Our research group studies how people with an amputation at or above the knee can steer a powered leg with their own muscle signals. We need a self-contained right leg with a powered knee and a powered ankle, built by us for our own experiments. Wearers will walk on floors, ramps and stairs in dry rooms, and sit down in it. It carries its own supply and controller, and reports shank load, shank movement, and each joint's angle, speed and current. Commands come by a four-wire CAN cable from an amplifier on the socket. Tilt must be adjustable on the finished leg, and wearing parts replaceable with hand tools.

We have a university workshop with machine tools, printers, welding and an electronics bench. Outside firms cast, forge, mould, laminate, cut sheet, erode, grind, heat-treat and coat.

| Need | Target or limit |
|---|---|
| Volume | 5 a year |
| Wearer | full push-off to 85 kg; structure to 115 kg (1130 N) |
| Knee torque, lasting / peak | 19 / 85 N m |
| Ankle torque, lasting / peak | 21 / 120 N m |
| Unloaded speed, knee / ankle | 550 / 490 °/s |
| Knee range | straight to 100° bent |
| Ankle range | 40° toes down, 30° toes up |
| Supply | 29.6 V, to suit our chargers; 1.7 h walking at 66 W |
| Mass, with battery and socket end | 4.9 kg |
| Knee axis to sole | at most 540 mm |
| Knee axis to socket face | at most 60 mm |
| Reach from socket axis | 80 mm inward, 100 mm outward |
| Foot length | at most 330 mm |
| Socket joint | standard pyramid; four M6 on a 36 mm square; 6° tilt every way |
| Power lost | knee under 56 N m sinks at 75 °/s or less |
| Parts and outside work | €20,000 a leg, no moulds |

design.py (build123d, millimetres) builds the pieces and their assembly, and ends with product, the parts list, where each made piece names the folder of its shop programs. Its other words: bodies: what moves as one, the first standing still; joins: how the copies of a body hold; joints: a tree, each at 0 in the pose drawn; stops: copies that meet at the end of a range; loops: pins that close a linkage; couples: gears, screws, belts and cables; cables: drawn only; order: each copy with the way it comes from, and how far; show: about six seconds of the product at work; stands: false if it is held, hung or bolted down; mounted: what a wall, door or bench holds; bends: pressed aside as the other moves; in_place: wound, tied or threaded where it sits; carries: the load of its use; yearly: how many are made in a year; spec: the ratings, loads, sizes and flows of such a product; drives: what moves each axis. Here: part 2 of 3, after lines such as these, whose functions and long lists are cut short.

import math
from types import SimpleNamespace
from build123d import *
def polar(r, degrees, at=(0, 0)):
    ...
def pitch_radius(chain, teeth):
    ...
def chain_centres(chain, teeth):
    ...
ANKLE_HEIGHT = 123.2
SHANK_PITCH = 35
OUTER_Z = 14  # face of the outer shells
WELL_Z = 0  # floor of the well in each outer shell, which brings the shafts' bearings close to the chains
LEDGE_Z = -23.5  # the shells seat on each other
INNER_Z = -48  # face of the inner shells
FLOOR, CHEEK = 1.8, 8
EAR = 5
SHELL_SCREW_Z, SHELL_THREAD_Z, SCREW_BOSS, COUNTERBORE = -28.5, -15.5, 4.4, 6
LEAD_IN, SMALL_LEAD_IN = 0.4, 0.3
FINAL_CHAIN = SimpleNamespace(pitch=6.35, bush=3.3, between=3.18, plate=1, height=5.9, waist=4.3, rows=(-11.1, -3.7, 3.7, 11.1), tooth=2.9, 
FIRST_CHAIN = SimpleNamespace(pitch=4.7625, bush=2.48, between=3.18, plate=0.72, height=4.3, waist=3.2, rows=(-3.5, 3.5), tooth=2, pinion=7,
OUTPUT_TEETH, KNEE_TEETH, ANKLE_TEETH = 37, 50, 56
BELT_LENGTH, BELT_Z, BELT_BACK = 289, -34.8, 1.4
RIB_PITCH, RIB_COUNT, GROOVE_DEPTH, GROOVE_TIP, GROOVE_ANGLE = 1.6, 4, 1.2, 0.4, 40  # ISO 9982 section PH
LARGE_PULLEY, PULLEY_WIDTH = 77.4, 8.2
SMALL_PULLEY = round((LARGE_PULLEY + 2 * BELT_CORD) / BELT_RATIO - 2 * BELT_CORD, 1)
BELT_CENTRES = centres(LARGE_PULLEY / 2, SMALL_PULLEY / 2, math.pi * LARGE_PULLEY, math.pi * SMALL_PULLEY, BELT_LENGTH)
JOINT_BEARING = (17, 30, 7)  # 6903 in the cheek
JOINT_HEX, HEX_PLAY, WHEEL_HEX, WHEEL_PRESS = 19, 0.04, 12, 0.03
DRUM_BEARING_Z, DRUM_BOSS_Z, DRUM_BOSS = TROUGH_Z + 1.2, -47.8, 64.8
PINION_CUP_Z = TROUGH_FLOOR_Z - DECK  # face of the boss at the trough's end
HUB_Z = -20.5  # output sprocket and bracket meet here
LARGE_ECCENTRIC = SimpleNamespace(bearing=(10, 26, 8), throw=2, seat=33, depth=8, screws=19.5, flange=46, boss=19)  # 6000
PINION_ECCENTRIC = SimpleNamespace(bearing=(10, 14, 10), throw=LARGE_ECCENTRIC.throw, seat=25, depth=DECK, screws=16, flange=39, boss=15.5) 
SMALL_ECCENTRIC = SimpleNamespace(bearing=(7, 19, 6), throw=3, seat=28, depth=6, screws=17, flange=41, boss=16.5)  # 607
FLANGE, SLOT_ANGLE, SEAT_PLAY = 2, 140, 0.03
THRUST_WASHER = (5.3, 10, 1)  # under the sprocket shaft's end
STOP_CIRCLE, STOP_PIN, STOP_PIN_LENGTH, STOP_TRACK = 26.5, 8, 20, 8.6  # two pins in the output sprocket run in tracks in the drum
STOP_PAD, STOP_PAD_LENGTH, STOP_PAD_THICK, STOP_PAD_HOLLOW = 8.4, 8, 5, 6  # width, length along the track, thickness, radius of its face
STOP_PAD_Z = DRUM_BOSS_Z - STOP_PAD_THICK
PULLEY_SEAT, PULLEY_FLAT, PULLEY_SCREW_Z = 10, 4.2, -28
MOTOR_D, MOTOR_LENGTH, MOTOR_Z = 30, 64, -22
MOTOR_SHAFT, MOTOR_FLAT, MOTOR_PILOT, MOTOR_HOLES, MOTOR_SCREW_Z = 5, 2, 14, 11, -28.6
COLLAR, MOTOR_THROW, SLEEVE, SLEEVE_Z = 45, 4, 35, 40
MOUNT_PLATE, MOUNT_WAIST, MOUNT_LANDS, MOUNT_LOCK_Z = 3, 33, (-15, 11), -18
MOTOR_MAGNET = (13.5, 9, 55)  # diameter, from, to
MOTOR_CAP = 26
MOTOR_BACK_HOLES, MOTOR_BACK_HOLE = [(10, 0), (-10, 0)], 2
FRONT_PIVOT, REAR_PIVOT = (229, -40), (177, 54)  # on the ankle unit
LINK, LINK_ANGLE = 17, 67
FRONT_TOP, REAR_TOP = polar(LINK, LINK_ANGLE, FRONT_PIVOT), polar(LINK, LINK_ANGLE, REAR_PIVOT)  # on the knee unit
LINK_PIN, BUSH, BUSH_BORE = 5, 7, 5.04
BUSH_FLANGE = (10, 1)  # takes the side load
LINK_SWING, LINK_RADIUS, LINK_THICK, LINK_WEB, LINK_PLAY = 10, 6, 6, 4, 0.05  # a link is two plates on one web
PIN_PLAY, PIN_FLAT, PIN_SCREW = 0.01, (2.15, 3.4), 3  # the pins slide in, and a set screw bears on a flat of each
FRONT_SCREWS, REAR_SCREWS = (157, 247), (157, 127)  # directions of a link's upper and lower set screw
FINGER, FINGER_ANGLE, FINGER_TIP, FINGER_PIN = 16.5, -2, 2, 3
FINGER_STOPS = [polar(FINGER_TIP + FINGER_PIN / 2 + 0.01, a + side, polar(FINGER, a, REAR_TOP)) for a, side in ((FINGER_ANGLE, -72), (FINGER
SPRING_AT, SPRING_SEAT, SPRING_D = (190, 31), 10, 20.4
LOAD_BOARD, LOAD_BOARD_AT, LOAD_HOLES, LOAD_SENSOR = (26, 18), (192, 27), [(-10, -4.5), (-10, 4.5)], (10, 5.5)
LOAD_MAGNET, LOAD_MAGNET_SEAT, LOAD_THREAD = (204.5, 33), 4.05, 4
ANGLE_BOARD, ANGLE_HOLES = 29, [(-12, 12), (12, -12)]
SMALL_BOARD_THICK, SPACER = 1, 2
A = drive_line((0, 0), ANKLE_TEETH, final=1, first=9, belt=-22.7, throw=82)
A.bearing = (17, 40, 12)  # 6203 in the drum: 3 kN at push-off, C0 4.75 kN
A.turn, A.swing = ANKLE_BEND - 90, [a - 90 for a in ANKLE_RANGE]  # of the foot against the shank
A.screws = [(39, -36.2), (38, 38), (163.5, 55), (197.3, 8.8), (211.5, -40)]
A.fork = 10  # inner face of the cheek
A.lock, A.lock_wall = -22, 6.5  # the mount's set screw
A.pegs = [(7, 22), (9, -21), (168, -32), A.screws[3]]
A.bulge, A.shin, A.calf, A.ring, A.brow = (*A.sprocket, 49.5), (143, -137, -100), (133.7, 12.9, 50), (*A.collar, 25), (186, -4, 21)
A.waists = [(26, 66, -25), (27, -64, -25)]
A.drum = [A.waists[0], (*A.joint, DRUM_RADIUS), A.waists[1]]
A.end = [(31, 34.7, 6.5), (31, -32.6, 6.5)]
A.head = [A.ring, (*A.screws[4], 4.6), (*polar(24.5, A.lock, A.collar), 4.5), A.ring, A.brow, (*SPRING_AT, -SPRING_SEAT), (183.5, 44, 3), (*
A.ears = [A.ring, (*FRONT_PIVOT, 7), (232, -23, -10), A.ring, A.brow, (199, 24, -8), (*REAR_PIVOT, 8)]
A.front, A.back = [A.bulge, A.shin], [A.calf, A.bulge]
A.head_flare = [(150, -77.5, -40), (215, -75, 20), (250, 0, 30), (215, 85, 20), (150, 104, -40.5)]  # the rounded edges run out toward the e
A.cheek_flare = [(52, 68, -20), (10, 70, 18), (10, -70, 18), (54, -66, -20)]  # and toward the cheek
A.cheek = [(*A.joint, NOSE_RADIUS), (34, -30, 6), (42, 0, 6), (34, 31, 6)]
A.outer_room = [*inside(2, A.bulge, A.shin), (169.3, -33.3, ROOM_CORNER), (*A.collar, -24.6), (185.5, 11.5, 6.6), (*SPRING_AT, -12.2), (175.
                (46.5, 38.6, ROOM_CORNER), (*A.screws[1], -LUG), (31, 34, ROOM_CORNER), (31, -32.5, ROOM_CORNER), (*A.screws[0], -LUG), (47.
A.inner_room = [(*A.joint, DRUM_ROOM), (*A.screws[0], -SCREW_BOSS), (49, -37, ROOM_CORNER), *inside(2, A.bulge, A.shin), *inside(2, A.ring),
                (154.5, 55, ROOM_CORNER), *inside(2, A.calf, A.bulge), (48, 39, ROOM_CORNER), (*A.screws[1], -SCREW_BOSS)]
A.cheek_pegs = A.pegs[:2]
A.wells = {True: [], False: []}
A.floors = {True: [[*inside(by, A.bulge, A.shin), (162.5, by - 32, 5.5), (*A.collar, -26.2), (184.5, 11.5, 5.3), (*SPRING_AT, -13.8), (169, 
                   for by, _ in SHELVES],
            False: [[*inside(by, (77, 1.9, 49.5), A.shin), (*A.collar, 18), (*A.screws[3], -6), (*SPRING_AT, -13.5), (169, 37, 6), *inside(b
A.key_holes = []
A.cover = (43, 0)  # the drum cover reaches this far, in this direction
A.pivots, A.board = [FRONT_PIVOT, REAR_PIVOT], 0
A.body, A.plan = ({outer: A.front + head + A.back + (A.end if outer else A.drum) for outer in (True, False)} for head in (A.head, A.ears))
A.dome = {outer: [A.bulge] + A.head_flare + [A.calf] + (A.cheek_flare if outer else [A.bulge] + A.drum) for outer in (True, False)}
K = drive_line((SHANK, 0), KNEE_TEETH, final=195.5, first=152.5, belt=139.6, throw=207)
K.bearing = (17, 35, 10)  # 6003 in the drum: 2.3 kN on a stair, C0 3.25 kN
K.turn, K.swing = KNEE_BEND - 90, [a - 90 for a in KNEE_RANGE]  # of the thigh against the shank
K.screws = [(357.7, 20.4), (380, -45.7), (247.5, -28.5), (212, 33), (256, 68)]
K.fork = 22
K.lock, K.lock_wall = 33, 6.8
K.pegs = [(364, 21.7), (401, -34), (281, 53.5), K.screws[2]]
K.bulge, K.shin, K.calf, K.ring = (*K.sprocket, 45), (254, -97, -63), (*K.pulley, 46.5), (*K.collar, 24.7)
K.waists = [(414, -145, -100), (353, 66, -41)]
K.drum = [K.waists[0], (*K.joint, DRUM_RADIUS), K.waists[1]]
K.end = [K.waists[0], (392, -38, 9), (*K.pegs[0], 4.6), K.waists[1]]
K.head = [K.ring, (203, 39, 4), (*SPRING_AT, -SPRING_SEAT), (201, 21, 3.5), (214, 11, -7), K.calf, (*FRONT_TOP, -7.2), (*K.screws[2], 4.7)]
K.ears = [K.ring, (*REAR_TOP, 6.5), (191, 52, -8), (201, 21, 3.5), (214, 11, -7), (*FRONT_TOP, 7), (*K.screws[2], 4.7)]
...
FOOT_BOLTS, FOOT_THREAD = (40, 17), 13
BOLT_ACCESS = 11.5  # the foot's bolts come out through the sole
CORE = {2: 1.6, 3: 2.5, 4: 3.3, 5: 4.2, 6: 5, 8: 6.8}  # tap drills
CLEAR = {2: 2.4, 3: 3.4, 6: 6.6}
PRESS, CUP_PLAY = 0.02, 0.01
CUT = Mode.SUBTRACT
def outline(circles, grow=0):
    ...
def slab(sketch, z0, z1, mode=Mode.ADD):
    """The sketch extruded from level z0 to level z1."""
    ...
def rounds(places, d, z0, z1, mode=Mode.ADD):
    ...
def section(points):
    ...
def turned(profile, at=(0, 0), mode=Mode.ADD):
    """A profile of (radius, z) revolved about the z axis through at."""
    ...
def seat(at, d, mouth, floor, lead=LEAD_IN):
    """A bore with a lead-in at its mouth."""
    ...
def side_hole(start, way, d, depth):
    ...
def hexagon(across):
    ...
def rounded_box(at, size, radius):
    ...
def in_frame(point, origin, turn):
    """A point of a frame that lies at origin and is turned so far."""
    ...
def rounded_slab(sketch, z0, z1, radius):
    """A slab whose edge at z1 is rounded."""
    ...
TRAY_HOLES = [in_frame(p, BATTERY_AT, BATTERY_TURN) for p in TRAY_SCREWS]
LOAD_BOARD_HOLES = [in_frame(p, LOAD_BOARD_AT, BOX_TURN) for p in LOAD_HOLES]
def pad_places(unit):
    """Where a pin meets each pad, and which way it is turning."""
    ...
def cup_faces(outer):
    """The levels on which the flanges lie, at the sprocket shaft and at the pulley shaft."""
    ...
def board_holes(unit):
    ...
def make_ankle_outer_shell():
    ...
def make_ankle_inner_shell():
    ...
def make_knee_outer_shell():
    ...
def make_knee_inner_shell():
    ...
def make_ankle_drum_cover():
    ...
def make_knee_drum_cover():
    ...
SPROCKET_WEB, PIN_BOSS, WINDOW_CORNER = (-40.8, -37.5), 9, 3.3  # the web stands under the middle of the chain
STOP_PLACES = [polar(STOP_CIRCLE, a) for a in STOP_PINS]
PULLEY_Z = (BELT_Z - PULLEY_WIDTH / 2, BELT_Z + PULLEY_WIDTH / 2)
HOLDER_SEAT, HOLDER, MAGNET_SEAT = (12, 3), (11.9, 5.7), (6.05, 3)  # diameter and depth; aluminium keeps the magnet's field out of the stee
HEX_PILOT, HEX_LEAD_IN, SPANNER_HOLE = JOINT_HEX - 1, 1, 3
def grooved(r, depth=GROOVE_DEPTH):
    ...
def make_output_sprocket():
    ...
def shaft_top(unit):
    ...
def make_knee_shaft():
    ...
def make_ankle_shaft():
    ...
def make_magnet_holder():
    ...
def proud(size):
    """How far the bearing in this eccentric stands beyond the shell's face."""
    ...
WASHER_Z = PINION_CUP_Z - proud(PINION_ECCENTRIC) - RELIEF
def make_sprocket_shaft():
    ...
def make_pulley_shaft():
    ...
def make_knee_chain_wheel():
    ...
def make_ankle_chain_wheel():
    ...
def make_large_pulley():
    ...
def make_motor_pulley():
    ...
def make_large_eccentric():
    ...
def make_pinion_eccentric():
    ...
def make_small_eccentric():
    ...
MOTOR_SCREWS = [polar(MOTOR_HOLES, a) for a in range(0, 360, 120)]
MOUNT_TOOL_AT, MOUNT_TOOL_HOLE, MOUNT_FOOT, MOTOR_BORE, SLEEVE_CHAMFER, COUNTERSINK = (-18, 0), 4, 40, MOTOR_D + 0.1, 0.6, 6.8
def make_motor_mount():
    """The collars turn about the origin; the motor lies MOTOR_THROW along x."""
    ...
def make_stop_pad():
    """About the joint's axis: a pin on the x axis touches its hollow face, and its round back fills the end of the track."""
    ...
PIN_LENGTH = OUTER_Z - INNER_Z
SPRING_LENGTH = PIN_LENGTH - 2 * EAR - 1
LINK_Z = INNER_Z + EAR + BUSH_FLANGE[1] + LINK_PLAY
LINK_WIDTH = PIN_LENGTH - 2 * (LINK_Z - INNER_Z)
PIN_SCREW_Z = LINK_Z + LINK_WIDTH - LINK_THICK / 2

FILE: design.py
def link(finger, screws):
    """The upper pin is at the origin, the lower one on the negative x axis."""
    eyes, way = [(0, 0), (-LINK, 0)], FINGER_ANGLE - LINK_ANGLE
    tip = [(*polar(12.2, way - 52), -4.2), (*polar(FINGER, way), FINGER_TIP)] if finger else []
    with BuildPart() as part:
        for z in (0, LINK_WIDTH - LINK_THICK):
            slab(outline([*((*eye, LINK_RADIUS) for eye in eyes), *tip]), z, z + LINK_THICK)
        with BuildSketch(Plane.XZ):
            with Locations((-LINK / 2, LINK_WIDTH / 2)):
                Rectangle(LINK, LINK_WIDTH - 2 * LINK_THICK)
                with GridLocations(LINK + LINK_WEB, 1, 2, 1):
                    RectangleRounded(LINK, LINK_WIDTH - 2 * LINK_THICK, WINDOW_CORNER, mode=CUT)
        extrude(amount=LINK_RADIUS, both=True)
        for eye, screw in zip(eyes, screws):
            seat(eye, LINK_PIN, LINK_WIDTH, 0, SMALL_LEAD_IN)
            side_hole((*eye, PIN_SCREW_Z - LINK_Z), (*polar(1, screw - LINK_ANGLE), 0), PIN_SCREW, LINK_RADIUS + 3)
    return part.part


def make_front_link():
    return link(False, FRONT_SCREWS)


def make_rear_link():
    return link(True, REAR_SCREWS)


def make_link_pin():
    r, length, (flat, wide) = (LINK_PIN - PIN_PLAY) / 2, PIN_LENGTH, PIN_FLAT
    with BuildPart() as pin:
        turned([(0, 0), (r - LEAD_IN, 0), (r, LEAD_IN), (r, length - LEAD_IN), (r - LEAD_IN, length), (0, length)])
        with Locations((flat, 0, PIN_SCREW_Z - INNER_Z)):
            Box(r, 2 * r, wide, align=(Align.MIN, Align.CENTER, Align.CENTER), mode=CUT)
    return pin.part


def link_bush_profile():
    r, (flange, thick) = (BUSH + PRESS) / 2, BUSH_FLANGE
    return [(flange / 2, -thick), (flange / 2, 0), (r, 0), (r, EAR - SMALL_LEAD_IN), (r - SMALL_LEAD_IN, EAR)]


def make_link_bush():
    with BuildPart() as bush:
        turned([(BUSH_BORE / 2, -BUSH_FLANGE[1]), *link_bush_profile(), (BUSH_BORE / 2, EAR)])
    return bush.part


def make_load_spring():
    with BuildPart() as spring:
        rounds([(0, 0)], SPRING_D, 0, SPRING_LENGTH)
    return spring.part


# ---------------------------------------------------------------- Thigh

BRACKET_Z = A.fork - BRACKET_PLAY
FOOT_Z = (HUB_Z + BRACKET_Z) / 2  # the middle of the foot
UPRIGHT = Plane((0, 0, 0), x_dir=(1, 0, 0), z_dir=(0, 1, 0)).location
UP_THE_THIGH = Pos(0, 0, THIGH_Z) * UPRIGHT
DOME_CENTRE = DOME_Y - math.sqrt(DOME_RADIUS**2 - DOME_LAND**2)
PYRAMID_SLOPE = math.tan(math.radians(PYRAMID_ANGLE))
SET_SCREWS = [Rot(0, 0, a) * Location((PYRAMID / 2 - (PYRAMID_Y - SET_SCREW_Y) * PYRAMID_SLOPE, 0, SET_SCREW_Y), (0, 90 + PYRAMID_ANGLE, 0)) for a in range(0, 360, 90)]  # at their tips, z outward
SOCKET_HOLES = [(x * FOUR_HOLES / 2, y * FOUR_HOLES / 2) for x in (-1, 1) for y in (-1, 1)]
SOCKET_SEAT = ADAPTER_Y[1] + FLANGE_THICK


def hub_bore(top, screw_z, screw_way):
    """The hexagon for the joint shaft, and the set screw that takes up its play."""
    slab(hexagon(JOINT_HEX + HEX_PLAY), HUB_Z, top, CUT)
    seat((0, 0), HEX_PILOT, HUB_Z, top, HEX_LEAD_IN)
    side_hole((0, 0, screw_z), screw_way, HUB_SCREW, HUB_RADIUS + 1)


def pyramid():
    """On its dome; its axis is z. The flanks run out in a radius, which leaves a neck of 11.4."""
    foot = PYRAMID / 2 - (PYRAMID_Y - DOME_Y) * PYRAMID_SLOPE
    half = [(ADAPTER, SHOULDER_Y), (ADAPTER, DOME_Y), (foot, DOME_Y), (PYRAMID / 2, PYRAMID_Y)]
    with BuildSketch(mode=Mode.PRIVATE) as side:
        add(section(half + [(-x, y) for x, y in half[::-1]]))
        fillet(side.vertices().filter_by(lambda v: math.isclose(abs(v.X), foot)), PYRAMID_ROOT)
    with BuildPart(mode=Mode.PRIVATE) as part:
        with Locations((0, 0, DOME_CENTRE)):
            Sphere(DOME_RADIUS)
        rounds([(0, 0)], ADAPTER, SHOULDER_Y, DOME_Y, Mode.INTERSECT)
        slab(rounded_box((0, 0), (ADAPTER, ADAPTER), PYRAMID_CORNER), DOME_Y, DOME_Y + PYRAMID_ROOT)
        slab(rounded_box((0, 0), (PYRAMID + 0.2, PYRAMID + 0.2), PYRAMID_CORNER), DOME_Y + PYRAMID_ROOT, PYRAMID_Y)
        for plane in (Plane.XZ, Plane.YZ):
            extrude(plane * side.sketch, ADAPTER, both=True, mode=Mode.INTERSECT)
    return part.part


def make_knee_bracket():
    top, r = K.fork - BRACKET_PLAY, ADAPTER / 2
    with BuildPart() as bracket:
        rounds([(0, 0)], KNEE_HUB, HUB_Z, top)
        slab(outline([(0, -1.5, KNEE_HUB / 2 + 0.7), (r - 1, SHOULDER_Y, 1), (1 - r, SHOULDER_Y, 1)]), THIGH_Z - KNEE_WEB / 2, THIGH_Z + KNEE_WEB / 2)
        split(bisect_by=Plane(UP_THE_THIGH).offset(SHOULDER_Y), keep=Keep.BOTTOM)
        add(UP_THE_THIGH * pyramid())
        hub_bore(top, THIGH_Z, (0, -1, 0))
    return bracket.part


def make_socket_adapter():
    """Its axis is z, as far from the origin as it stands from the knee axis."""
    with BuildPart() as adapter:
        with BuildSketch(Plane.XY.offset(ADAPTER_Y[0])):
            Circle(ADAPTER / 2)
            with PolarLocations(FLUTE[0], 4):
                Circle(FLUTE[1], mode=CUT)
        extrude(amount=ADAPTER_Y[1] - ADAPTER_Y[0])
        slab(rounded_box((0, 0), (ADAPTER_FLANGE, ADAPTER_FLANGE), 5), ADAPTER_Y[1], SOCKET_SEAT)
        with Locations((0, 0, DOME_CENTRE)):
            Sphere(DOME_RADIUS, mode=CUT)
        pocket = rounded_box((0, 0), (ADAPTER_POCKET[0], ADAPTER_POCKET[0]), ADAPTER_POCKET[1])
        slab(pocket, THROAT_Y, SOCKET_SEAT, CUT)
        throat = extrude(pocket, THROAT_Y - ADAPTER_Y[0], taper=THROAT_ANGLE, mode=Mode.PRIVATE)
        add(Location((0, 0, THROAT_Y), (180, 0, 0)) * throat, mode=CUT)
        rounds([(0, 0)], *ADAPTER_BORE, SOCKET_SEAT, CUT)
        rounds(SOCKET_HOLES, 6, ADAPTER_Y[1], SOCKET_SEAT, CUT)
        with Locations(*SET_SCREWS):
            Cylinder(PYRAMID_SCREW / 2, ADAPTER / 2, align=(Align.CENTER, Align.CENTER, Align.MIN), mode=CUT)
    return adapter.part


def make_socket_end():
    floor = SOCKET_SEAT + SOCKET_FLOOR
    with BuildPart() as socket:
        loft([Pos(0, 0, z) * rounded_box((0, 0), (w, w), r) for z, w, r in SOCKET])
        add(Plane(SIGNAL_PLACE) * signal_clip())
        room = [(floor, 53, 13), (67, 73, 31), *[(z + 1, w - 2 * SOCKET_WALL, r - SOCKET_WALL) for z, w, r in SOCKET[3:]]]
        loft([Pos(0, 0, z) * rounded_box((0, 0), (w, w), r) for z, w, r in room], mode=CUT)
        slab(rounded_box((0, 0), (ADAPTER_FLANGE + 0.6, ADAPTER_FLANGE + 0.6), 5), SOCKET[0][0], SOCKET_SEAT, CUT)
        rounds(SOCKET_HOLES, SOCKET_SLEEVE[1] + 0.2, SOCKET_SEAT, floor + 1, CUT)
    return socket.part


def make_socket_plate():
    """Spreads the four screws' load over the socket's floor."""
    width, thick = SOCKET_PLATE
    with BuildPart() as plate:
        slab(rounded_box((0, 0), (width, width), (width - FOUR_HOLES) / 2), 0, thick)
        rounds(SOCKET_HOLES, CLEAR[6], 0, thick, CUT)
    return plate.part


SIGNAL_PLACE = UP_THE_THIGH.inverse() * Location(SIGNAL_PLUG_AT, (0, 0, SIGNAL_PLUG_TURN)) * UPRIGHT


def signal_clip():
    """A ring for the signal plug, on a stalk that grows from the socket's wall."""
    with BuildPart(mode=Mode.PRIVATE) as clip:
        slab(outline([(0, 0, SIGNAL_PLUG / 2 + 2), (-16, 14, 4)]), 15, 23)
        rounds([(0, 0)], SIGNAL_PLUG + 0.2, 15, 23, CUT)
    return clip.part


# ---------------------------------------------------------------- Foot

BOLT_PLACES = [(x * FOOT_BOLTS[0] / 2, y * FOOT_BOLTS[1] / 2) for x in (-1, 1) for y in (-1, 1)]
PLATE_BOTTOM, FOOT_POCKET_Z = PLATE_TOP - PLATE_THICK, BRACKET_Z - 3
TOE_TIP = TOE_PAD[1][0] + TOE_PAD[1][2]
TOE_SLOPE = Location((PLATE_TAPER_X, 0, PLATE_TOP), (0, PLATE_SLOPE, 0))

def make_foot_bracket():
    """In the ankle's plane: y up, z along the axis."""
    with BuildPart() as bracket:
        slab(outline(FOOT_BRACKET), HUB_Z, BRACKET_Z + FLARE)
        with BuildSketch(Plane.XZ) as sweep_room:  # the side flares out to the base, round the cheek
            with Locations((0, BRACKET_Z)):
                Rectangle(FLARE_RADIUS, 2 * FLARE, align=(Align.MIN, Align.MIN))
            fillet(sweep_room.vertices().group_by(Axis.X)[-1].sort_by(Axis.Y)[0], FLARE + 0.5)
        revolve(axis=Axis.Z, mode=CUT)
        slab(outline(FOOT_POCKET), HUB_Z, FOOT_POCKET_Z, CUT)
        hub_bore(BRACKET_Z, FOOT_Z, (0, 1, 0))
        for x, z in BOLT_PLACES:
            side_hole((x, PLATE_TOP, FOOT_Z + z), (0, 1, 0), 6, FOOT_THREAD)
            side_hole((x, PLATE_TOP, FOOT_Z + z), (0, 1, 0), CORE[6], FOOT_THREAD + 2)
    return bracket.part


def toe_taper():
    with Locations(TOE_SLOPE):
        Box(400, 200, 30, align=(Align.CENTER, Align.CENTER, Align.MIN), mode=CUT)


def make_foot_plate():
    with BuildPart() as plate:
        slab(outline(PLATE), PLATE_BOTTOM, PLATE_TOP)
        toe_taper()
        rounds(BOLT_PLACES, CLEAR[6], PLATE_BOTTOM, PLATE_TOP, CUT)
        for at, size in PLATE_POCKETS:
            slab(rounded_box(at, size, 9), PLATE_BOTTOM, PLATE_TOP - PLATE_SKIN, CUT)
    return plate.part


def tread_line(lift):
    """The sole's rocker in side view, so far above the ground face."""
    with BuildLine(Plane.XZ, mode=Mode.PRIVATE) as line:
        CenterArc((HEEL_ROCKER[0], SOLE_Z + HEEL_ROCKER[1]), HEEL_ROCKER[1] - lift, -115, 25)
        Line((HEEL_ROCKER[0], SOLE_Z + lift), (TOE_ROCKER[0], SOLE_Z + lift))
        CenterArc((TOE_ROCKER[0], SOLE_Z + TOE_ROCKER[1]), TOE_ROCKER[1] - lift, -90, 21)
    return line.wire()


def above_tread():
    line = tread_line(OUTSOLE)
    ends = line.vertices().sort_by(Axis.X)
    with BuildPart(mode=Mode.PRIVATE) as room:
        rim = Wire([*line.edges(), *Wire.make_polygon([ends[0].center(), (ends[0].X, 0, 0), (ends[-1].X, 0, 0), ends[-1].center()], close=False).edges()])
        extrude(Face(rim), 60, both=True)
    return room.part


def make_midsole():
    with BuildPart() as sole:
        slab(outline(SOLE), SOLE_Z, SOLE_SEAM_Z)
        slab(outline(SOLE, -SOLE_SEAM), SOLE_SEAM_Z, PLATE_TOP)
        add(above_tread(), mode=Mode.INTERSECT)
        toe_taper()
        fillet([e for e in sole.edges() if all(v.Z > PLATE_TOP - 8 for v in e.vertices()) and abs(e.center().Y) + abs(e.center().X - PLATE_TAPER_X) > 1], SOLE_EDGE)
        slab(outline(PLATE, 0.2), PLATE_BOTTOM, PLATE_TOP, CUT)
        rounds(BOLT_PLACES, BOLT_ACCESS, SOLE_Z, PLATE_BOTTOM, CUT)
    return sole.part


def make_outsole():
    with BuildPart(mode=Mode.PRIVATE) as sole_shape:
        slab(outline(SOLE), SOLE_Z, PLATE_TOP)
        add(above_tread(), mode=Mode.INTERSECT)
    with BuildPart() as sole:
        for face in sole_shape.faces().filter_by(lambda f: f.normal_at().Z < -0.8):
            thicken(face, OUTSOLE)
        rounds(BOLT_PLACES, BOLT_ACCESS, SOLE_Z, SOLE_Z + OUTSOLE, CUT)
    return sole.part


def make_heel_pad():
    return rounded_slab(outline(HEEL_PAD), 0, HEEL_PAD_THICK, PAD_RADIUS)


def make_toe_pad():
    """The origin lies under the tip, where the pad is thickest."""
    with BuildPart() as pad:
        slab(outline([(x - TOE_TIP, y, r) for x, y, r in TOE_PAD]), 0, 2 * TOE_PAD_THICK)
        split(bisect_by=Plane(Location((0, 0, TOE_PAD_THICK), (0, -TOE_PAD_SLOPE, 0))), keep=Keep.BOTTOM)
        fillet(pad.faces().sort_by(Axis.Z)[-1].edges(), PAD_RADIUS)
    return pad.part


# ---------------------------------------------------------------- Electronics


def box_outline():
    with BuildSketch(mode=Mode.PRIVATE) as sketch:
        add(rounded_box(BOX_AT, BOX, BOX_CORNER))
        with Locations(*BOX_SCREWS):
            Circle(BOX_LOBE)
    return sketch.sketch


BOX_ROOM = (BOX[0] - 2 * PRINT_WALL, BOX[1] - 2 * PRINT_WALL)
BOX_FEET_INSIDE = [in_frame(p, (0, 0), -BOX_TURN) for p in BOX_FEET]


def make_box_base():
    floor = BOX_FLOOR_Z + PRINT_WALL
    with BuildPart() as base:
        slab(box_outline(), BOX_FLOOR_Z, BOX_SPLIT_Z)
        slab(rounded_box(BOX_AT, BOX_ROOM, BOX_CORNER - PRINT_WALL), floor, BOX_SPLIT_Z, CUT)
        rounds(BOX_SCREWS, 8.5, floor, BOX_SPLIT_Z)
        rounds(BOX_SCREWS, 4, BOX_SPLIT_Z - 5.5, BOX_SPLIT_Z, CUT)
        rounds(MAIN_HOLES, 8, floor, MAIN_BOARD_Z)
        rounds(MAIN_HOLES, 4, BOX_FLOOR_Z, MAIN_BOARD_Z, CUT)
        rounds(BOX_FEET_INSIDE, 8.5, OUTER_Z, BOX_FLOOR_Z)
        with Locations(*[(x, y, floor) for x, y in BOX_FEET_INSIDE]):
            CounterSinkHole(CLEAR[3] / 2, COUNTERSINK / 2, floor - OUTER_Z, 90)
    return base.part


def make_box_cover():
    ceiling = BOX_TOP_Z - PRINT_WALL
    with BuildPart() as cover:
        add(rounded_slab(rounded_box(BOX_AT, BOX, BOX_CORNER), BOX_SPLIT_Z, BOX_TOP_Z, 2))
        rounds(BOX_SCREWS, 2 * BOX_LOBE, BOX_SPLIT_Z, BOX_TOP_Z)
        slab(rounded_box(BOX_AT, BOX_ROOM, BOX_CORNER - PRINT_WALL), BOX_SPLIT_Z, ceiling, CUT)
        rounds(BOX_SCREWS, 10, BOX_SPLIT_Z, ceiling)
        rounds(BOX_SCREWS, CLEAR[3], BOX_SPLIT_Z, BOX_TOP_Z, CUT)
        rounds(BOX_SCREWS, 7, BOX_SCREW_Z, BOX_TOP_Z, CUT)
        with BuildSketch(Plane.XY.offset(ceiling)):
            with Locations(VENTS_AT):
                with GridLocations(VENT_PITCH, 1, VENTS, 1):
                    SlotOverall(VENT[1], VENT[0], rotation=90)
            for at, size in BOX_WINDOWS:
                add(rounded_box(at, size, 1.5))
            with Locations(TIE_AT):
                with GridLocations(1, 2 * SLEEVED + TIE_SLOT[1], 1, 2):
                    SlotOverall(*TIE_SLOT)
            with Locations(ROUND_SOCKET_AT):
                Circle(ROUND_SOCKET / 2 + 0.4)
            with Locations(*ROUND_OPENINGS):
                Circle(ROUND_OPENING / 2)
            with Locations(GREEN_LAMP):
                Circle(2.9)
        extrude(amount=PRINT_WALL, mode=CUT)
    return cover.part


def on_main_board(places, steps=(0,), pitch=0):
    return [(x + k * pitch - MAIN_BOARD_AT[0], y - MAIN_BOARD_AT[1]) for x, y in places for k in steps]


def main_board_outline():
    with BuildSketch(mode=Mode.PRIVATE) as sketch:
        RectangleRounded(*MAIN_BOARD, 2)
        with Locations(*on_main_board(BOX_SCREWS)):
            Circle(NOTCH, mode=CUT)
    return sketch.sketch


def make_main_board():
    with BuildPart() as board:
        slab(main_board_outline(), 0, MAIN_BOARD_THICK)
        rounds(on_main_board(MAIN_HOLES), 3.2, 0, MAIN_BOARD_THICK, CUT)
        rounds(on_main_board(PHASE_PLUGS, (-1, 0, 1), PHASE_PINS.pitch), PHASE_PINS.hole, 0, MAIN_BOARD_THICK, CUT)
        rounds(on_main_board([SUPPLY_PLUG], (-0.5, 0.5), SUPPLY_PINS.pitch), SUPPLY_PINS.hole, 0, MAIN_BOARD_THICK, CUT)
    return board.part


def make_angle_board():
    with BuildPart() as board:
        slab(rounded_box((0, 0), (ANGLE_BOARD, ANGLE_BOARD), 1), 0, SMALL_BOARD_THICK)
        rounds(ANGLE_HOLES, 2.2, 0, SMALL_BOARD_THICK, CUT)
    return board.part


def make_load_board():
    with BuildPart() as board:
        slab(rounded_box((0, 0), LOAD_BOARD, 1), 0, SMALL_BOARD_THICK)
        rounds(LOAD_HOLES, 2.2, 0, SMALL_BOARD_THICK, CUT)
    return board.part


def make_battery_tray():
    room = (BATTERY[0] + 0.6, BATTERY[1] + 0.6)
    with BuildPart() as tray:
        slab(outline(TRAY), TRAY_Z, BATTERY_Z)
        slab(rounded_box((0, 0), (room[0] + 2 * PRINT_WALL, room[1] + 2 * PRINT_WALL), 2), TRAY_Z, BATTERY_Z + TRAY_RIM)
        add(rounded_slab(rounded_box((BATTERY[0] / 2 + 3, 0), (16, room[1] + 2 * PRINT_WALL), 6), BATTERY_Z, BATTERY_Z + TRAY_END, 4))  # guard over the cells' tabs
        slab(rounded_box((0, 0), room, 0.5), BATTERY_Z, BATTERY_Z + TRAY_END, CUT)
        slab(rounded_box((BATTERY[0] / 2 + 3, 0), (16 - 2 * PRINT_WALL, room[1] - 6), 3), BATTERY_Z, BATTERY_Z + TRAY_END - 3, CUT)
        slab(rounded_box((BATTERY_PLUG_AT[0], BATTERY_PLUG_AT[1] - PEDESTAL[1] / 2 - 2), PEDESTAL, 3), TRAY_Z, BATTERY_PLUG_Z)
        rounds([*TRAY_SCREWS, TRAY_REST], 7, OUTER_Z, TRAY_Z)
        rounds(TRAY_SCREWS, CLEAR[3], OUTER_Z, BATTERY_Z, CUT)
    return tray.part


# ---------------------------------------------------------------- Bought pieces


def chain_pins(chain, teeth, phase):
    """The pins round the large wheel at the origin and the pinion on the x axis, and the angle of a seat of the pinion; the wheel has a seat at phase."""
    r1, r2, c = pitch_radius(chain, teeth), pitch_radius(chain, chain.pinion), chain_centres(chain, teeth)
    a = math.degrees(math.asin((r1 - r2) / c))
    run, wrap = c * math.cos(math.radians(a)) / chain.pitch, chain.pinion * (0.5 - a / 180)
    first, pins = (90 - a - phase) * teeth / 360 % 1, []
    for s in (first + k for k in range(chain.links)):
        if s < run:
            pins.append(polar(s * chain.pitch, -a, polar(r1, 90 - a)))
        elif s < run + wrap:
            pins.append(polar(r2, 90 - a - (s - run) * 360 / chain.pinion, (c, 0)))
        elif s < 2 * run + wrap:
            pins.append(polar((run + wrap - s) * chain.pitch, a, polar(r2, a - 90, (c, 0))))
        else:
            pins.append(polar(r1, a - 90 - (s - 2 * run - wrap) * 360 / teeth))
    return pins, 90 - a - (first - run) * 360 / chain.pinion


for unit in (A, K):  # each wheel stands in mesh with its chain
    unit.final_pins, angle = chain_pins(FINAL_CHAIN, OUTPUT_TEETH, unit.turn - unit.final)
    unit.sprocket_turn = unit.final + angle
    unit.first_pins, angle = chain_pins(FIRST_CHAIN, unit.teeth, unit.sprocket_turn - unit.first)
    unit.pulley_turn = unit.first + angle


def link_plate(chain, p, q):
    way, r, middle = math.degrees(math.atan2(q[1] - p[1], q[0] - p[0])), chain.height / 2, ((p[0] + q[0]) / 2, (p[1] + q[1]) / 2)
    edges = []
    for end, other, turn in ((p, q, way), (q, p, way + 180)):
        edges.append(Edge.make_three_point_arc(polar(r, turn + 56, end), polar(-r, turn, end), polar(r, turn - 56, end)))
        edges.append(Edge.make_three_point_arc(polar(r, turn - 56, end), polar(chain.waist / 2, turn - 90, middle), polar(r, turn - 124, other)))
    return Face(Wire(edges))


def roller_chain(chain, pins):
    plates = [link_plate(chain, p, q) for p, q in zip(pins, pins[1:] + pins[:1])]
    inside, gap = chain.between / 2, 0.06
    edge = chain.rows[-1] + inside + chain.plate + gap
    inner = [(row + side * inside, row + side * (inside + chain.plate)) for row in chain.rows for side in (-1, 1)]
    outer = [(edge, edge + chain.plate), (-edge, -edge - chain.plate)] + [((a + b) / 2 - chain.plate, (a + b) / 2 + chain.plate) for a, b in zip(chain.rows, chain.rows[1:])]
    with BuildPart() as loop:
        add([Solid.extrude(plate.moved(Pos(0, 0, z0)), (0, 0, z1 - z0)) for k, plate in enumerate(plates) for z0, z1 in (outer if k % 2 else inner)]
            + [Solid.make_cylinder(chain.bush / 2, 2 * edge, Plane((x, y, -edge))) for x, y in pins], clean=False)
    return loop.part


def make_knee_final_chain():
    return roller_chain(FINAL_CHAIN, K.final_pins)


def make_ankle_final_chain():
    return roller_chain(FINAL_CHAIN, A.final_pins)


def make_knee_first_chain():
    return roller_chain(FIRST_CHAIN, K.first_pins)


def make_ankle_first_chain():
    return roller_chain(FIRST_CHAIN, A.first_pins)


def make_belt():
    """Round the large pulley at the origin and the motor pulley on the x axis."""
    path = outline([(0, 0, LARGE_PULLEY / 2), (BELT_CENTRES, 0, SMALL_PULLEY / 2)]).wire()
    half, start = RIB_COUNT * RIB_PITCH / 2, path.edges().filter_by(GeomType.LINE)[0]
    out = (start @ 0.5 - Vector(BELT_CENTRES / 2, 0)).normalized()
    across = (start % 0.5).cross(Vector(0, 0, 1))
    across = across if across.dot(out) > 0 else -across
    rib = [(0, BELT_Z - half), *grooved(0, GROOVE_DEPTH - 0.2), (0, BELT_Z + half), (BELT_BACK, BELT_Z + half), (BELT_BACK, BELT_Z - half)]
    with BuildPart() as belt:
        sweep(Face(Wire.make_polygon([start @ 0 + across * r + Vector(0, 0, z) for r, z in rib])), path)
    return belt.part


def make_motor():
    """The flange lies on z = 0 and the shaft points down."""
    r, bore, top = MOTOR_D / 2, MOTOR_SHAFT / 2 + 0.05, MOTOR_LENGTH
    with BuildPart() as case:
        turned([(bore, -1.5), (MOTOR_PILOT / 2 - 0.02, -1.5), (MOTOR_PILOT / 2 - 0.02, 0), (r - 0.3, 0), (r, 0.3), (r, top - 0.4), (r - 0.4, top), (r - 1.5, top), (r - 1.5, top - 1), (7, top - 1), (7, top), (5, top), (5, top - 0.8), (bore, top - 0.8)])
        rounds([(0, 0)], MOTOR_MAGNET[0] + 1, MOTOR_MAGNET[1] - 1, MOTOR_MAGNET[2] + 1, CUT)
        rounds(MOTOR_SCREWS, 3, 0, 6, CUT)
        rounds(MOTOR_BACK_HOLES, MOTOR_BACK_HOLE, top - 3, top, CUT)
    return case.part


def make_motor_rotor():
    end = PULLEY_Z[0] - MOTOR_Z
    with BuildPart() as rotor:
        rounds([(0, 0)], MOTOR_SHAFT - 0.01, end, MOTOR_LENGTH - 0.2)
        rounds([(0, 0)], *MOTOR_MAGNET)
        slab(section([(MOTOR_FLAT, -3), (3, -3), (3, 3), (MOTOR_FLAT, 3)]), end, -3.5, CUT)
    return rotor.part


def make_motor_cap():
    with BuildPart() as cap:
        turned([(8, 0), (MOTOR_CAP / 2, 0), (MOTOR_CAP / 2, 6), (MOTOR_CAP / 2 - 1, 7), (0, 7), (0, 2), (8, 2)])
    return cap.part


def make_bearing_ring(size, outer):
    d, od, width = size
    between = (d + 0.32 * (od - d)) / 2
    with BuildPart() as ring:
        if outer:
            turned([(between + 0.1, 0), (od / 2 - 0.3, 0), (od / 2, 0.3), (od / 2, width - 0.3), (od / 2 - 0.3, width), (between + 0.1, width)])
        else:
            turned([(d / 2, 0), (between, 0), (between, width), (d / 2, width)])
    return ring.part


NEEDLE_BEARING_BORE, NEEDLE_BEARING_OD, NEEDLE_BEARING_L = PINION_ECCENTRIC.bearing
NEEDLE_BEARING_NEEDLE = 1.5  # needle diameter
NEEDLE_BEARING_N = 18  # needles
NEEDLE_BEARING_WALL = 0.5  # cup wall


def make_needle_bearing_cup():
    with BuildPart() as cup:
        Cylinder(NEEDLE_BEARING_OD / 2, NEEDLE_BEARING_L)
        fillet(cup.edges().filter_by(GeomType.CIRCLE), 0.8 * NEEDLE_BEARING_WALL)  # drawn and rolled over
        Cylinder(NEEDLE_BEARING_OD / 2 - NEEDLE_BEARING_WALL, NEEDLE_BEARING_L - 2 * NEEDLE_BEARING_WALL, mode=Mode.SUBTRACT)
        Cylinder(NEEDLE_BEARING_BORE / 2 + 0.2 * NEEDLE_BEARING_NEEDLE, NEEDLE_BEARING_L, mode=Mode.SUBTRACT)  # the lips keep the cage in
    return Pos(0, 0, NEEDLE_BEARING_L / 2) * cup.part


def make_needle_bearing_needles():
    middle, room = (NEEDLE_BEARING_BORE + NEEDLE_BEARING_NEEDLE) / 2, NEEDLE_BEARING_L - 2 * NEEDLE_BEARING_WALL
    with BuildPart() as needles:
        Cylinder(middle + 0.25 * NEEDLE_BEARING_NEEDLE, room - 0.2)  # the cage
        Cylinder(middle - 0.2 * NEEDLE_BEARING_NEEDLE, room, mode=Mode.SUBTRACT)
        with PolarLocations(middle, NEEDLE_BEARING_N):
            Cylinder(NEEDLE_BEARING_NEEDLE / 2 - 0.01, room - 0.4 * NEEDLE_BEARING_NEEDLE - 0.6)
    return Pos(0, 0, NEEDLE_BEARING_L / 2) * needles.part


def make_battery():
    """Eight pouch cells, their sealed edges outward."""
    length, width, depth = BATTERY
    cell = width / CELLS
    with BuildPart() as pack:
        Box(length - 6, width, depth - 1.5, align=(Align.CENTER, Align.CENTER, Align.MIN))
        with BuildSketch(Plane.YZ):
            with Locations((0, depth / 2)):
                with GridLocations(cell, 1, CELLS, 1):
                    RectangleRounded(cell - 0.5, depth, 1.2)
        extrude(amount=length / 2, both=True)
    return pack.part


BATTERY_TOP = BATTERY_Z + BATTERY[2]


def make_battery_strap():
    """Round tray, battery and cables."""
    loop = [(39.6, TRAY_Z + 0.3, 0.3), (39.6, BATTERY_Z, 0.4), (24, BATTERY_TOP - 0.6, 1.3), (12, BATTERY_TOP + 4.5, 4.5), (-11, BATTERY_TOP + 4.5, 4.5), (-24, BATTERY_TOP - 0.6, 1.3), (-42.5, BATTERY_Z + 11, 3), (-33, TRAY_Z + 0.3, 0.3)]
    with BuildPart() as strap:
        extrude(Plane.YZ * (outline(loop, WEBBING) - outline(loop)), STRAP / 2, both=True)
    return strap.part


def make_battery_tab():
    """From the top of the battery down to the shell, where it ends in a point."""
    edge, foot, low = BATTERY[1] / 2, 41, OUTER_Z
    with BuildPart() as tab:
        side = [(-11, BATTERY_TOP), (edge, BATTERY_TOP), (foot, low), (57, low), (57, low + WEBBING), (foot + 1.2, low + WEBBING), (edge + 1.2, BATTERY_TOP + WEBBING), (-11, BATTERY_TOP + WEBBING)]
        extrude(Plane.YZ * section(side), TAB / 2, both=True)
        slab(outline([(1 - TAB / 2, -11, 1.1), (TAB / 2 - 1, -11, 1.1), (TAB / 2 - 10, 36, 10.1), (-3, 51, 5), (10 - TAB / 2, 36, 10.1)]), low, BATTERY_TOP + WEBBING, Mode.INTERSECT)
    return tab.part


BUNDLE = [(TIE_AT[1] + y * SLEEVED / 2, BOX_TOP_Z + (1 + z) * SLEEVED / 2 + 0.2) for y, z in ((1, 0), (0, math.sqrt(3)), (-1, 0))]  # knee, supply and ankle cable under the tie


def make_cable_tie():
    """Round the bundle and through the cover."""
    r = SLEEVED / 2 + 0.1
    loop = [*((y, z, r) for y, z in BUNDLE), *((TIE_AT[1] + side * (SLEEVED - 0.1), BOX_TOP_Z - PRINT_WALL + 0.1, 0.15) for side in (-1, 1))]
    with BuildPart() as tie:
        extrude(Plane.YZ * (outline(loop, TIE[1]) - outline(loop)), TIE[0] / 2, both=True)
        with Locations((0, BUNDLE[1][0], BUNDLE[1][1] + r + 0.2)):
            Box(6, 5.5, 4, align=(Align.CENTER, Align.CENTER, Align.MIN))
    return tie.part


def make_sleeve_tie():
    bore, d, width = SLEEVE_TIE
    with BuildPart() as tie:
        Cylinder(d / 2, width)
        with Locations((d / 2 + 1, 0, 0)):
            Box(SLEEVE_TIE_HEAD - 1, SLEEVE_TIE_HEAD, SLEEVE_TIE_HEAD)
        Cylinder(bore / 2, SLEEVE_TIE_HEAD, mode=CUT)
    return tie.part


def make_cable_wrap():
    """Wound round the cable on the x axis, with its loose end standing off."""
    bore, d, length = WRAP
    with BuildPart() as wrap:
        with BuildSketch(Plane.YZ):
            Circle(d / 2)
        extrude(amount=length)
        with Locations(Location((length - d / 2, d / 2, 0), WRAP_TAIL_TURN)):
            Box(*WRAP_TAIL, WEBBING, align=(Align.MIN, Align.CENTER, Align.CENTER))
        side_hole((0, 0, 0), (1, 0, 0), bore, length)
    return wrap.part


def make_plug(length, width, height):
    """An upright header with its keyed plug in it, standing on z = 0."""
    with BuildPart() as pair:
        Box(length, width, height * 0.6, align=(Align.CENTER, Align.CENTER, Align.MIN))
        Box(length - 1.6, width - 1.6, height, align=(Align.CENTER, Align.CENTER, Align.MIN))
        with Locations((0, 0, height)):
            Box(length - 0.4, width - 0.4, 1, align=(Align.CENTER, Align.CENTER, Align.MAX))
    return pair.part


def make_round_socket():
    top = BOX_TOP_Z + 2 - MAIN_BOARD_Z - MAIN_BOARD_THICK
    with BuildPart() as socket:
        turned([(0, 0), (ROUND_SOCKET / 2, 0), (ROUND_SOCKET / 2, top - 0.5), (ROUND_SOCKET / 2 - 0.5, top), (ELBOW_PLUG / 2, top), (ELBOW_PLUG / 2, top - 6), (0, top - 6)])
    return socket.part


def make_elbow_plug():
    with BuildPart() as plug:
        turned([(0, 0), ((ELBOW_PLUG + PRESS) / 2, 0), ((ELBOW_PLUG + PRESS) / 2, 12), (4, 14), (0, 14)])
        with Locations(Location((0, 0, 10), (0, 90, 0))):
            Cone(3.6, 2.9, 16, align=(Align.CENTER, Align.CENTER, Align.MIN))
    return plug.part


def make_signal_plug():
    r = SIGNAL_PLUG / 2
    with BuildPart() as plug:
        turned([(0, -24), (2.8, -24), (r, -12), (r, -3), (r - 1, -3), (r - 1, 3), (r, 3), (r, 24), (0, 24)])
    return plug.part


def make_plug_collar():
    with BuildPart() as collar:
        turned([(SIGNAL_PLUG / 2 - 1, -3), (SIGNAL_PLUG / 2, -3), (SIGNAL_PLUG / 2, 3), (SIGNAL_PLUG / 2 - 1, 3)])
    return collar.part


def make_lamp(d, height):
    """A leaded lamp on its spacer."""
    with BuildPart() as lamp:
        rounds([(0, 0)], d, 0, height - d / 2)
        with Locations((0, 0, height - d / 2)):
            Sphere(d / 2)
    return lamp.part


def make_tube(bore, d, length):
    with BuildPart() as tube:
        rounds([(0, 0)], d, 0, length)
        if bore:
            rounds([(0, 0)], bore, 0, length, CUT)
    return tube.part


def make_insert():
    with BuildPart() as insert:
        turned([(1.5, -4), (2, -4), (2, 0), (1.5, 0)])
    return insert.part


def make_dowel(d, length, lead):
    """ISO 8734; the end that goes in first lies on z = 0."""
    with BuildPart() as pin:
        turned([(0, 0), (d / 2 - lead * math.tan(math.radians(15)), 0), (d / 2, lead), (d / 2, length), (0, length)])
        fillet(pin.edges().sort_by(Axis.Z)[-1], 0.08 * d)
    return pin.part

def make_screw(kind, d, length):
    """kind: cap, button, sunk or set."""
    r, tip = d / 2, 0.12 * d
    head = {"cap": [(r, 0), (0.92 * d, 0), (0.92 * d, 0.9 * d), (0.83 * d, d)] if d > 2 else [(r, 0), (1.9, 0), (1.9, 1.8), (1.75, 2)],
            "button": [(r, 0), ({3: 2.85, 6: 5.25}.get(d, d), 0), ({3: 2.85, 6: 5.25}.get(d, d), 0.08 * d), (0.75 * d, 0.33 * d), (0.38 * d, 0.55 * d)],
            "sunk": [(r, -0.62 * d), (1.12 * d, 0)], "set": [(r, 0)]}[kind]
    key = {"cap": 0.8, "button": 0.63, "sunk": 0.65, "set": 0.5}[kind] * d
    with BuildPart() as screw:
        turned([(0, -length), (r - tip, -length), (r, tip - length), *head, (0, head[-1][1])])
        slab(hexagon(key), head[-1][1] - 0.45 * d, head[-1][1], CUT)
    return screw.part


# ---------------------------------------------------------------- Assembly

SIDE = Location(Plane((0, 0, ANKLE_HEIGHT), x_dir=(1, 0, 0), z_dir=(0, -1, 0)))
LEG = SIDE * Rot(0, 0, SHANK_PITCH)
THIGH = LEG * Location(K.joint, K.turn)
UP_THIGH = THIGH * UP_THE_THIGH
FOOT = LEG * Rot(0, 0, A.turn)
TREAD = FOOT * Pos(0, 0, FOOT_Z) * UPRIGHT
CASE = LEG * Rot(0, 0, BOX_TURN)
PACK = LEG * Location(BATTERY_AT, BATTERY_TURN)
CHARGING = PACK * Location(CHARGING_PLUG_AT, CHARGING_PLUG_TURN + 90) * Rot(90, 0, 0)
WRAPPED = PACK * Location(WRAP_AT, WRAP_TURN)
FLIP, ALONG_X = Rot(0, 180, 0), Rot(0, 90, 0)
UNITS = (K, A)  # copies are numbered from the knee down
BOARD_TOP = MAIN_BOARD_Z + MAIN_BOARD_THICK
PIVOTS = (FRONT_TOP, REAR_TOP, FRONT_PIVOT, REAR_PIVOT)
PIN_TURNS = (FRONT_SCREWS[0], REAR_SCREWS[0], FRONT_SCREWS[1], REAR_SCREWS[1])
HALL_PLUG, SMALL_PLUG, PHASE_PLUG, SUPPLY = (17.4, 5.8, 12), (4.5, 9), (21.5, 8.2, 14), (15.6, 8.2, 16)


def at(place, z, turn=0, frame=LEG):
    return frame * Location((place[0], place[1], z), (0, 0, turn))


def both_faces(place, turn=0, out=0, inner_z=INNER_Z, outer_z=OUTER_Z):
    """On the inner and the outer shell, z pointing out of each."""
    return at(place, inner_z - out, turn) * FLIP, at(place, outer_z + out, turn)


def cup_place(unit, outer, shaft):
    cup, z = unit.seats[outer][shaft], cup_faces(outer)[shaft]
    return both_faces(cup.at, cup.turn, 0, z, z)[outer]


if __name__ == "__main__":
    output_sprocket, sprocket_shaft, pulley_shaft = make_output_sprocket(), make_sprocket_shaft(), make_pulley_shaft()
    large_pulley, motor_pulley, belt, motor_mount, motor, rotor = make_large_pulley(), make_motor_pulley(), make_belt(), make_motor_mount(), make_motor(), make_motor_rotor()
    large_eccentric, pinion_eccentric, small_eccentric = make_large_eccentric(), make_pinion_eccentric(), make_small_eccentric()
    stop_pad, magnet_holder = make_stop_pad(), make_magnet_holder()
    link_pin, link_bush, angle_board = make_link_pin(), make_link_bush(), make_angle_board()
    needle_cup, needles, thrust_washer, socket_sleeve = make_needle_bearing_cup(), make_needle_bearing_needles(), make_tube(*THRUST_WASHER), make_tube(*SOCKET_SLEEVE, SOCKET_FLOOR)
    rings = {(size, outer): make_bearing_ring(size, outer) for size in (JOINT_BEARING, K.bearing, A.bearing, LARGE_ECCENTRIC.bearing, SMALL_ECCENTRIC.bearing) for outer in (True, False)}
    joint_bearings = [at(u.joint, u.fork) for u in UNITS]
    sprocket_bearings, pinion_bearings = ([at(u.sprocket, z) for u in UNITS] for z in (WELL_Z - LARGE_ECCENTRIC.depth, PINION_CUP_Z - proud(PINION_ECCENTRIC)))
    pulley_bearings = [at(u.pulley, z) for u in UNITS for z in (INNER_Z, WELL_Z - SMALL_ECCENTRIC.depth)]
    cap_3x12, cap_2x6 = make_screw("cap", 3, 12), make_screw("cap", 2, 6)
    button_3x6, button_3x8, button_3x12, button_6x16, button_6x20 = (make_screw("button", *size) for size in ((3, 6), (3, 8), (3, 12), (6, 16), (6, 20)))
    sunk_3x8, sunk_3x12 = make_screw("sunk", 3, 8), make_screw("sunk", 3, 12)
    set_3x4, set_4x6, set_5x6, pyramid_screw = (make_screw("set", *size) for size in ((PIN_SCREW, 4), (4, 6), (HUB_SCREW, 6), (PYRAMID_SCREW, PYRAMID_SCREW_LENGTH)))
    stop_pin, finger_pin, magnet, spacer, insert = make_dowel(STOP_PIN, STOP_PIN_LENGTH, 1.6), make_dowel(FINGER_PIN, 2 * EAR, 0.5), make_tube(0, 6, 3), make_tube(2.2, 4, SPACER), make_insert()
    hall_plug, phase_plug, angle_plug = make_plug(*HALL_PLUG), make_plug(*PHASE_PLUG), make_plug(13.9, *SMALL_PLUG)
    small_lamp, sleeve_tie = make_lamp(3, BOX_TOP_Z - PRINT_WALL - 0.5 - BOARD_TOP), make_sleeve_tie()

    assembly = Compound(children=[
        UP_THIGH * make_socket_end(),  # Socket end-1
        UP_THIGH * make_socket_adapter(),  # Socket adapter-1
        THIGH * make_knee_bracket(),  # Knee bracket-1
        UP_THIGH * Pos(0, 0, SOCKET_SEAT + SOCKET_FLOOR) * make_socket_plate(),  # Socket plate-1
        *[UP_THIGH * Pos(x, y, SOCKET_SEAT) * socket_sleeve for x, y in SOCKET_HOLES],  # Socket sleeve
        *[UP_THIGH * Pos(x, y, SOCKET_SEAT + SOCKET_FLOOR + SOCKET_PLATE[1]) * button_6x16 for x, y in SOCKET_HOLES],  # Socket screw
        *[UP_THIGH * place * Pos(0, 0, PYRAMID_SCREW_LENGTH) * pyramid_screw for place in SET_SCREWS],  # Pyramid set screw
        UP_THIGH * SIGNAL_PLACE * make_signal_plug(),  # Signal plug-1
        UP_THIGH * SIGNAL_PLACE * make_plug_collar(),  # Signal plug collar-1
        LEG * make_knee_inner_shell(),  # Knee inner shell-1
        LEG * make_knee_outer_shell(),  # Knee outer shell-1
        LEG * make_ankle_inner_shell(),  # Ankle inner shell-1
        LEG * make_ankle_outer_shell(),  # Ankle outer shell-1
        at(K.joint, LEDGE_Z) * make_knee_drum_cover(),  # Knee drum cover-1
        at(A.joint, LEDGE_Z) * make_ankle_drum_cover(),  # Ankle drum cover-1
        *[at(p, SHELL_SCREW_Z) * FLIP * cap_3x12 for u in UNITS for p in u.screws],  # Shell screw
        THIGH * make_knee_shaft(),  # Knee shaft-1
        FOOT * make_ankle_shaft(),  # Ankle shaft-1
        *[at(u.joint, 0, u.turn) * output_sprocket for u in UNITS],  # Output sprocket
        *[at(u.joint, SPROCKET_WEB[1] + 1.6, u.turn) * Pos(*p) * FLIP * stop_pin for u in UNITS for p in STOP_PLACES],  # Stop pin
        *[at(u.joint, STOP_PAD_Z + STOP_PAD_THICK / 2, a) * Rot(90 - 90 * way, 0, 0) * stop_pad for u in UNITS for a, way in pad_places(u)],  # Stop pad
        *[at(u.joint, shaft_top(u) - HOLDER_SEAT[1]) * magnet_holder for u in UNITS],  # Magnet holder
        *[at(u.joint, shaft_top(u) - HOLDER_SEAT[1] + HOLDER[1] - MAGNET_SEAT[1]) * magnet for u in UNITS],  # Angle magnet
        *[at(u.joint, z, u.turn + way) * ALONG_X * Pos(0, 0, JOINT_HEX / 2 + 6) * set_5x6 for u, z, way in ((K, THIGH_Z, -90), (A, FOOT_Z, 90))],  # Hub set screw
        *[place * rings[JOINT_BEARING, True] for place in joint_bearings],  # Joint bearing outer ring
        *[place * rings[JOINT_BEARING, False] for place in joint_bearings],  # Joint bearing inner ring
        at(K.joint, DRUM_BEARING_Z) * rings[K.bearing, True],  # Drum bearing outer ring-1
        at(K.joint, DRUM_BEARING_Z) * rings[K.bearing, False],  # Drum bearing inner ring-1
        at(A.joint, DRUM_BEARING_Z) * rings[A.bearing, True],  # Ankle drum bearing outer ring-1
        at(A.joint, DRUM_BEARING_Z) * rings[A.bearing, False],  # Ankle drum bearing inner ring-1
        *[at(u.sprocket, 0, u.sprocket_turn) * sprocket_shaft for u in UNITS],  # Sprocket shaft
        at(K.sprocket, 0, K.sprocket_turn) * make_knee_chain_wheel(),  # Knee chain wheel-1
        at(A.sprocket, 0, A.sprocket_turn) * make_ankle_chain_wheel(),  # Ankle chain wheel-1
        *[place * rings[LARGE_ECCENTRIC.bearing, True] for place in sprocket_bearings],  # Sprocket bearing outer ring
        *[place * rings[LARGE_ECCENTRIC.bearing, False] for place in sprocket_bearings],  # Sprocket bearing inner ring
        *[place * needle_cup for place in pinion_bearings],  # Pinion bearing outer ring
        *[place * needles for place in pinion_bearings],  # Pinion bearing needles
        *[at(u.sprocket, WASHER_Z) * thrust_washer for u in UNITS],  # Thrust washer
        *[at(u.pulley, 0, u.pulley_turn) * pulley_shaft for u in UNITS],  # Pulley shaft
        *[at(u.pulley, 0, u.pulley_turn) * large_pulley for u in UNITS],  # Large pulley
        *[place * rings[SMALL_ECCENTRIC.bearing, True] for place in pulley_bearings],  # Pulley bearing outer ring
        *[place * rings[SMALL_ECCENTRIC.bearing, False] for place in pulley_bearings],  # Pulley bearing inner ring
        *[cup_place(u, True, 0) * large_eccentric for u in UNITS],  # Large eccentric
        *[cup_place(u, False, 0) * pinion_eccentric for u in UNITS],  # Pinion eccentric
        *[cup_place(u, outer, 1) * small_eccentric for u in UNITS for outer in (False, True)],  # Small eccentric
        *[both_faces(p, 0, FLANGE, z, z)[outer] * button_3x8 for u in UNITS for outer in (False, True) for cup, z in zip(u.seats[outer], cup_faces(outer)) for p in cup.screws],  # Eccentric screw
        at(K.joint, FINAL_CHAIN.z, K.final) * make_knee_final_chain(),  # Knee final chain-1
        at(A.joint, FINAL_CHAIN.z, A.final) * make_ankle_final_chain(),  # Ankle final chain-1
        at(K.sprocket, FIRST_CHAIN.z, K.first) * make_knee_first_chain(),  # Knee first chain-1
        at(A.sprocket, FIRST_CHAIN.z, A.first) * make_ankle_first_chain(),  # Ankle first chain-1
        *[at(u.pulley, 0, u.belt) * belt for u in UNITS],  # Ribbed belt
        *[at(u.collar, 0, u.throw) * motor_mount for u in UNITS],  # Motor mount
        *[at(u.motor, MOTOR_Z, u.throw) * motor for u in UNITS],  # Motor
        *[at(u.motor, MOTOR_Z) * rotor for u in UNITS],  # Motor rotor
        at(K.motor, MOTOR_Z + MOTOR_LENGTH - 1) * make_motor_cap(),  # Motor end cap-1
        *[at(u.motor, 0) * motor_pulley for u in UNITS],  # Motor pulley
        *[at(u.motor, MOTOR_Z - MOUNT_PLATE, u.throw) * Pos(*p) * FLIP * sunk_3x8 for u in UNITS for p in MOTOR_SCREWS],  # Motor screw
        *[at(u.motor, MOTOR_SCREW_Z) * ALONG_X * Pos(0, 0, MOTOR_FLAT + 6) * set_4x6 for u in UNITS],  # Set screw
        *[at(u.pulley, PULLEY_SCREW_Z, u.pulley_turn) * ALONG_X * Pos(0, 0, PULLEY_FLAT + 6) * set_4x6 for u in UNITS],  # Set screw
        *[at(u.collar, MOUNT_LOCK_Z, u.lock) * ALONG_X * Pos(0, 0, (COLLAR - SEAT_PLAY) / 2 + 6) * set_4x6 for u in UNITS],  # Set screw
        at(FRONT_TOP, LINK_Z, LINK_ANGLE) * make_front_link(),  # Front link-1
        at(REAR_TOP, LINK_Z, LINK_ANGLE) * make_rear_link(),  # Rear link-1
        *[at(p, INNER_Z, turn) * link_pin for p, turn in zip(PIVOTS, PIN_TURNS)],  # Link pin
        *[at(p, PIN_SCREW_Z, turn) * ALONG_X * Pos(0, 0, PIN_FLAT[0] + 4) * set_3x4 for p, turn in zip(PIVOTS, PIN_TURNS)],  # Pin set screw
        *[place * link_bush for p in PIVOTS for place in both_faces(p, 0, -EAR)],  # Link bush
        *[both_faces(p, 0, -2 * EAR)[side] * finger_pin for side in (0, 1) for p in FINGER_STOPS],  # Finger stop
        at(SPRING_AT, INNER_Z + EAR + 0.5) * make_load_spring(),  # Load spring-1
        at(LOAD_MAGNET, OUTER_Z - 1) * make_tube(0, 4, 2),  # Load magnet-1
        FOOT * make_foot_bracket(),  # Foot bracket-1
        TREAD * make_foot_plate(),  # Foot plate-1
        *[TREAD * Pos(x, y, PLATE_BOTTOM) * FLIP * button_6x20 for x, y in BOLT_PLACES],  # Foot bolt
        TREAD * make_midsole(),  # Midsole-1
        TREAD * make_outsole(),  # Outsole-1
        TREAD * Pos(0, 0, PLATE_TOP) * make_heel_pad(),  # Heel pad-1
        TREAD * TOE_SLOPE * Pos(TOE_TIP - PLATE_TAPER_X, 0, 0) * make_toe_pad(),  # Toe pad-1
        *[at(u.joint, u.fork + CHEEK + SPACER, u.board) * angle_board for u in UNITS],  # Angle board
        at(LOAD_BOARD_AT, OUTER_Z + SPACER, BOX_TURN) * make_load_board(),  # Load board-1
        *[at(p, u.fork + CHEEK) * spacer for u in UNITS for p in board_holes(u)],  # Board spacer
        *[at(p, OUTER_Z) * spacer for p in LOAD_BOARD_HOLES],  # Board spacer
        *[at(p, u.fork + CHEEK + SPACER + SMALL_BOARD_THICK) * cap_2x6 for u in UNITS for p in board_holes(u)],  # Sensor screw
        *[at(p, OUTER_Z + SPACER + SMALL_BOARD_THICK) * cap_2x6 for p in LOAD_BOARD_HOLES],  # Sensor screw
        CASE * make_box_base(),  # Box base-1
        CASE * make_box_cover(),  # Box cover-1
        *[at(p, BOX_FLOOR_Z + PRINT_WALL) * sunk_3x12 for p in BOX_FEET],  # Box base screw
        *[at(p, BOX_SPLIT_Z, 0, CASE) * insert for p in BOX_SCREWS],  # Insert
        *[at(p, MAIN_BOARD_Z, 0, CASE) * insert for p in MAIN_HOLES],  # Insert
        *[at(p, BOX_SCREW_Z, 0, CASE) * cap_3x12 for p in BOX_SCREWS],  # Box cover screw
        at(MAIN_BOARD_AT, MAIN_BOARD_Z, 0, CASE) * make_main_board(),  # Main board-1
        *[at(p, BOARD_TOP, 0, CASE) * button_3x6 for p in MAIN_HOLES],  # Main board screw
        *[at(p, BOARD_TOP, 0, CASE) * hall_plug for p in HALL_PLUGS],  # Hall plug
        *[at(p, BOARD_TOP, 0, CASE) * phase_plug for p in PHASE_PLUGS],  # Phase plug
        at(SUPPLY_PLUG, BOARD_TOP, 0, CASE) * make_plug(*SUPPLY),  # Supply plug-1
        *[at(p, BOARD_TOP, turn, CASE) * angle_plug for p, turn in ANGLE_PLUGS],  # Angle plug
        at(LOAD_PLUG, BOARD_TOP, 0, CASE) * make_plug(7.9, *SMALL_PLUG),  # Load plug-1
        at(ROUND_SOCKET_AT, BOARD_TOP, 0, CASE) * make_round_socket(),  # Signal socket-1
        at(ROUND_SOCKET_AT, BOX_TOP_Z - 4, 0, CASE) * make_elbow_plug(),  # Elbow plug-1
        at(GREEN_LAMP, BOARD_TOP, 0, CASE) * make_lamp(5, BOX_TOP_Z + 2 - BOARD_TOP),  # Green lamp-1
        at(YELLOW_LAMP, BOARD_TOP, 0, CASE) * small_lamp,  # Yellow lamp-1
        at(RED_LAMP, BOARD_TOP, 0, CASE) * small_lamp,  # Red lamp-1
        CASE * Pos(TIE_AT[0], 0, 0) * make_cable_tie(),  # Cable tie-1
        *[LEG * Plane(tie, z_dir=Vector(end) - Vector(start)).location * sleeve_tie for start, tie, end in MOTOR_LEADS],  # Sleeve tie
        WRAPPED * make_cable_wrap(),  # Cable wrap-1
        CHARGING * make_plug(*CHARGING_PLUG),  # Charging plug-1
        PACK * make_battery_tray(),  # Battery tray-1
        *[at(p, BATTERY_Z) * button_3x12 for p in TRAY_HOLES],  # Tray screw
        PACK * Pos(0, 0, BATTERY_Z) * make_battery(),  # Battery-1
        at(BATTERY_PLUG_AT, BATTERY_PLUG_Z + BATTERY_PLUG[1] / 2, 0, PACK) * Rot(90, 0, 0) * make_plug(*BATTERY_PLUG),  # Battery plug-1
        PACK * Pos(STRAP_X, 0, 0) * make_battery_strap(),  # Battery strap-1
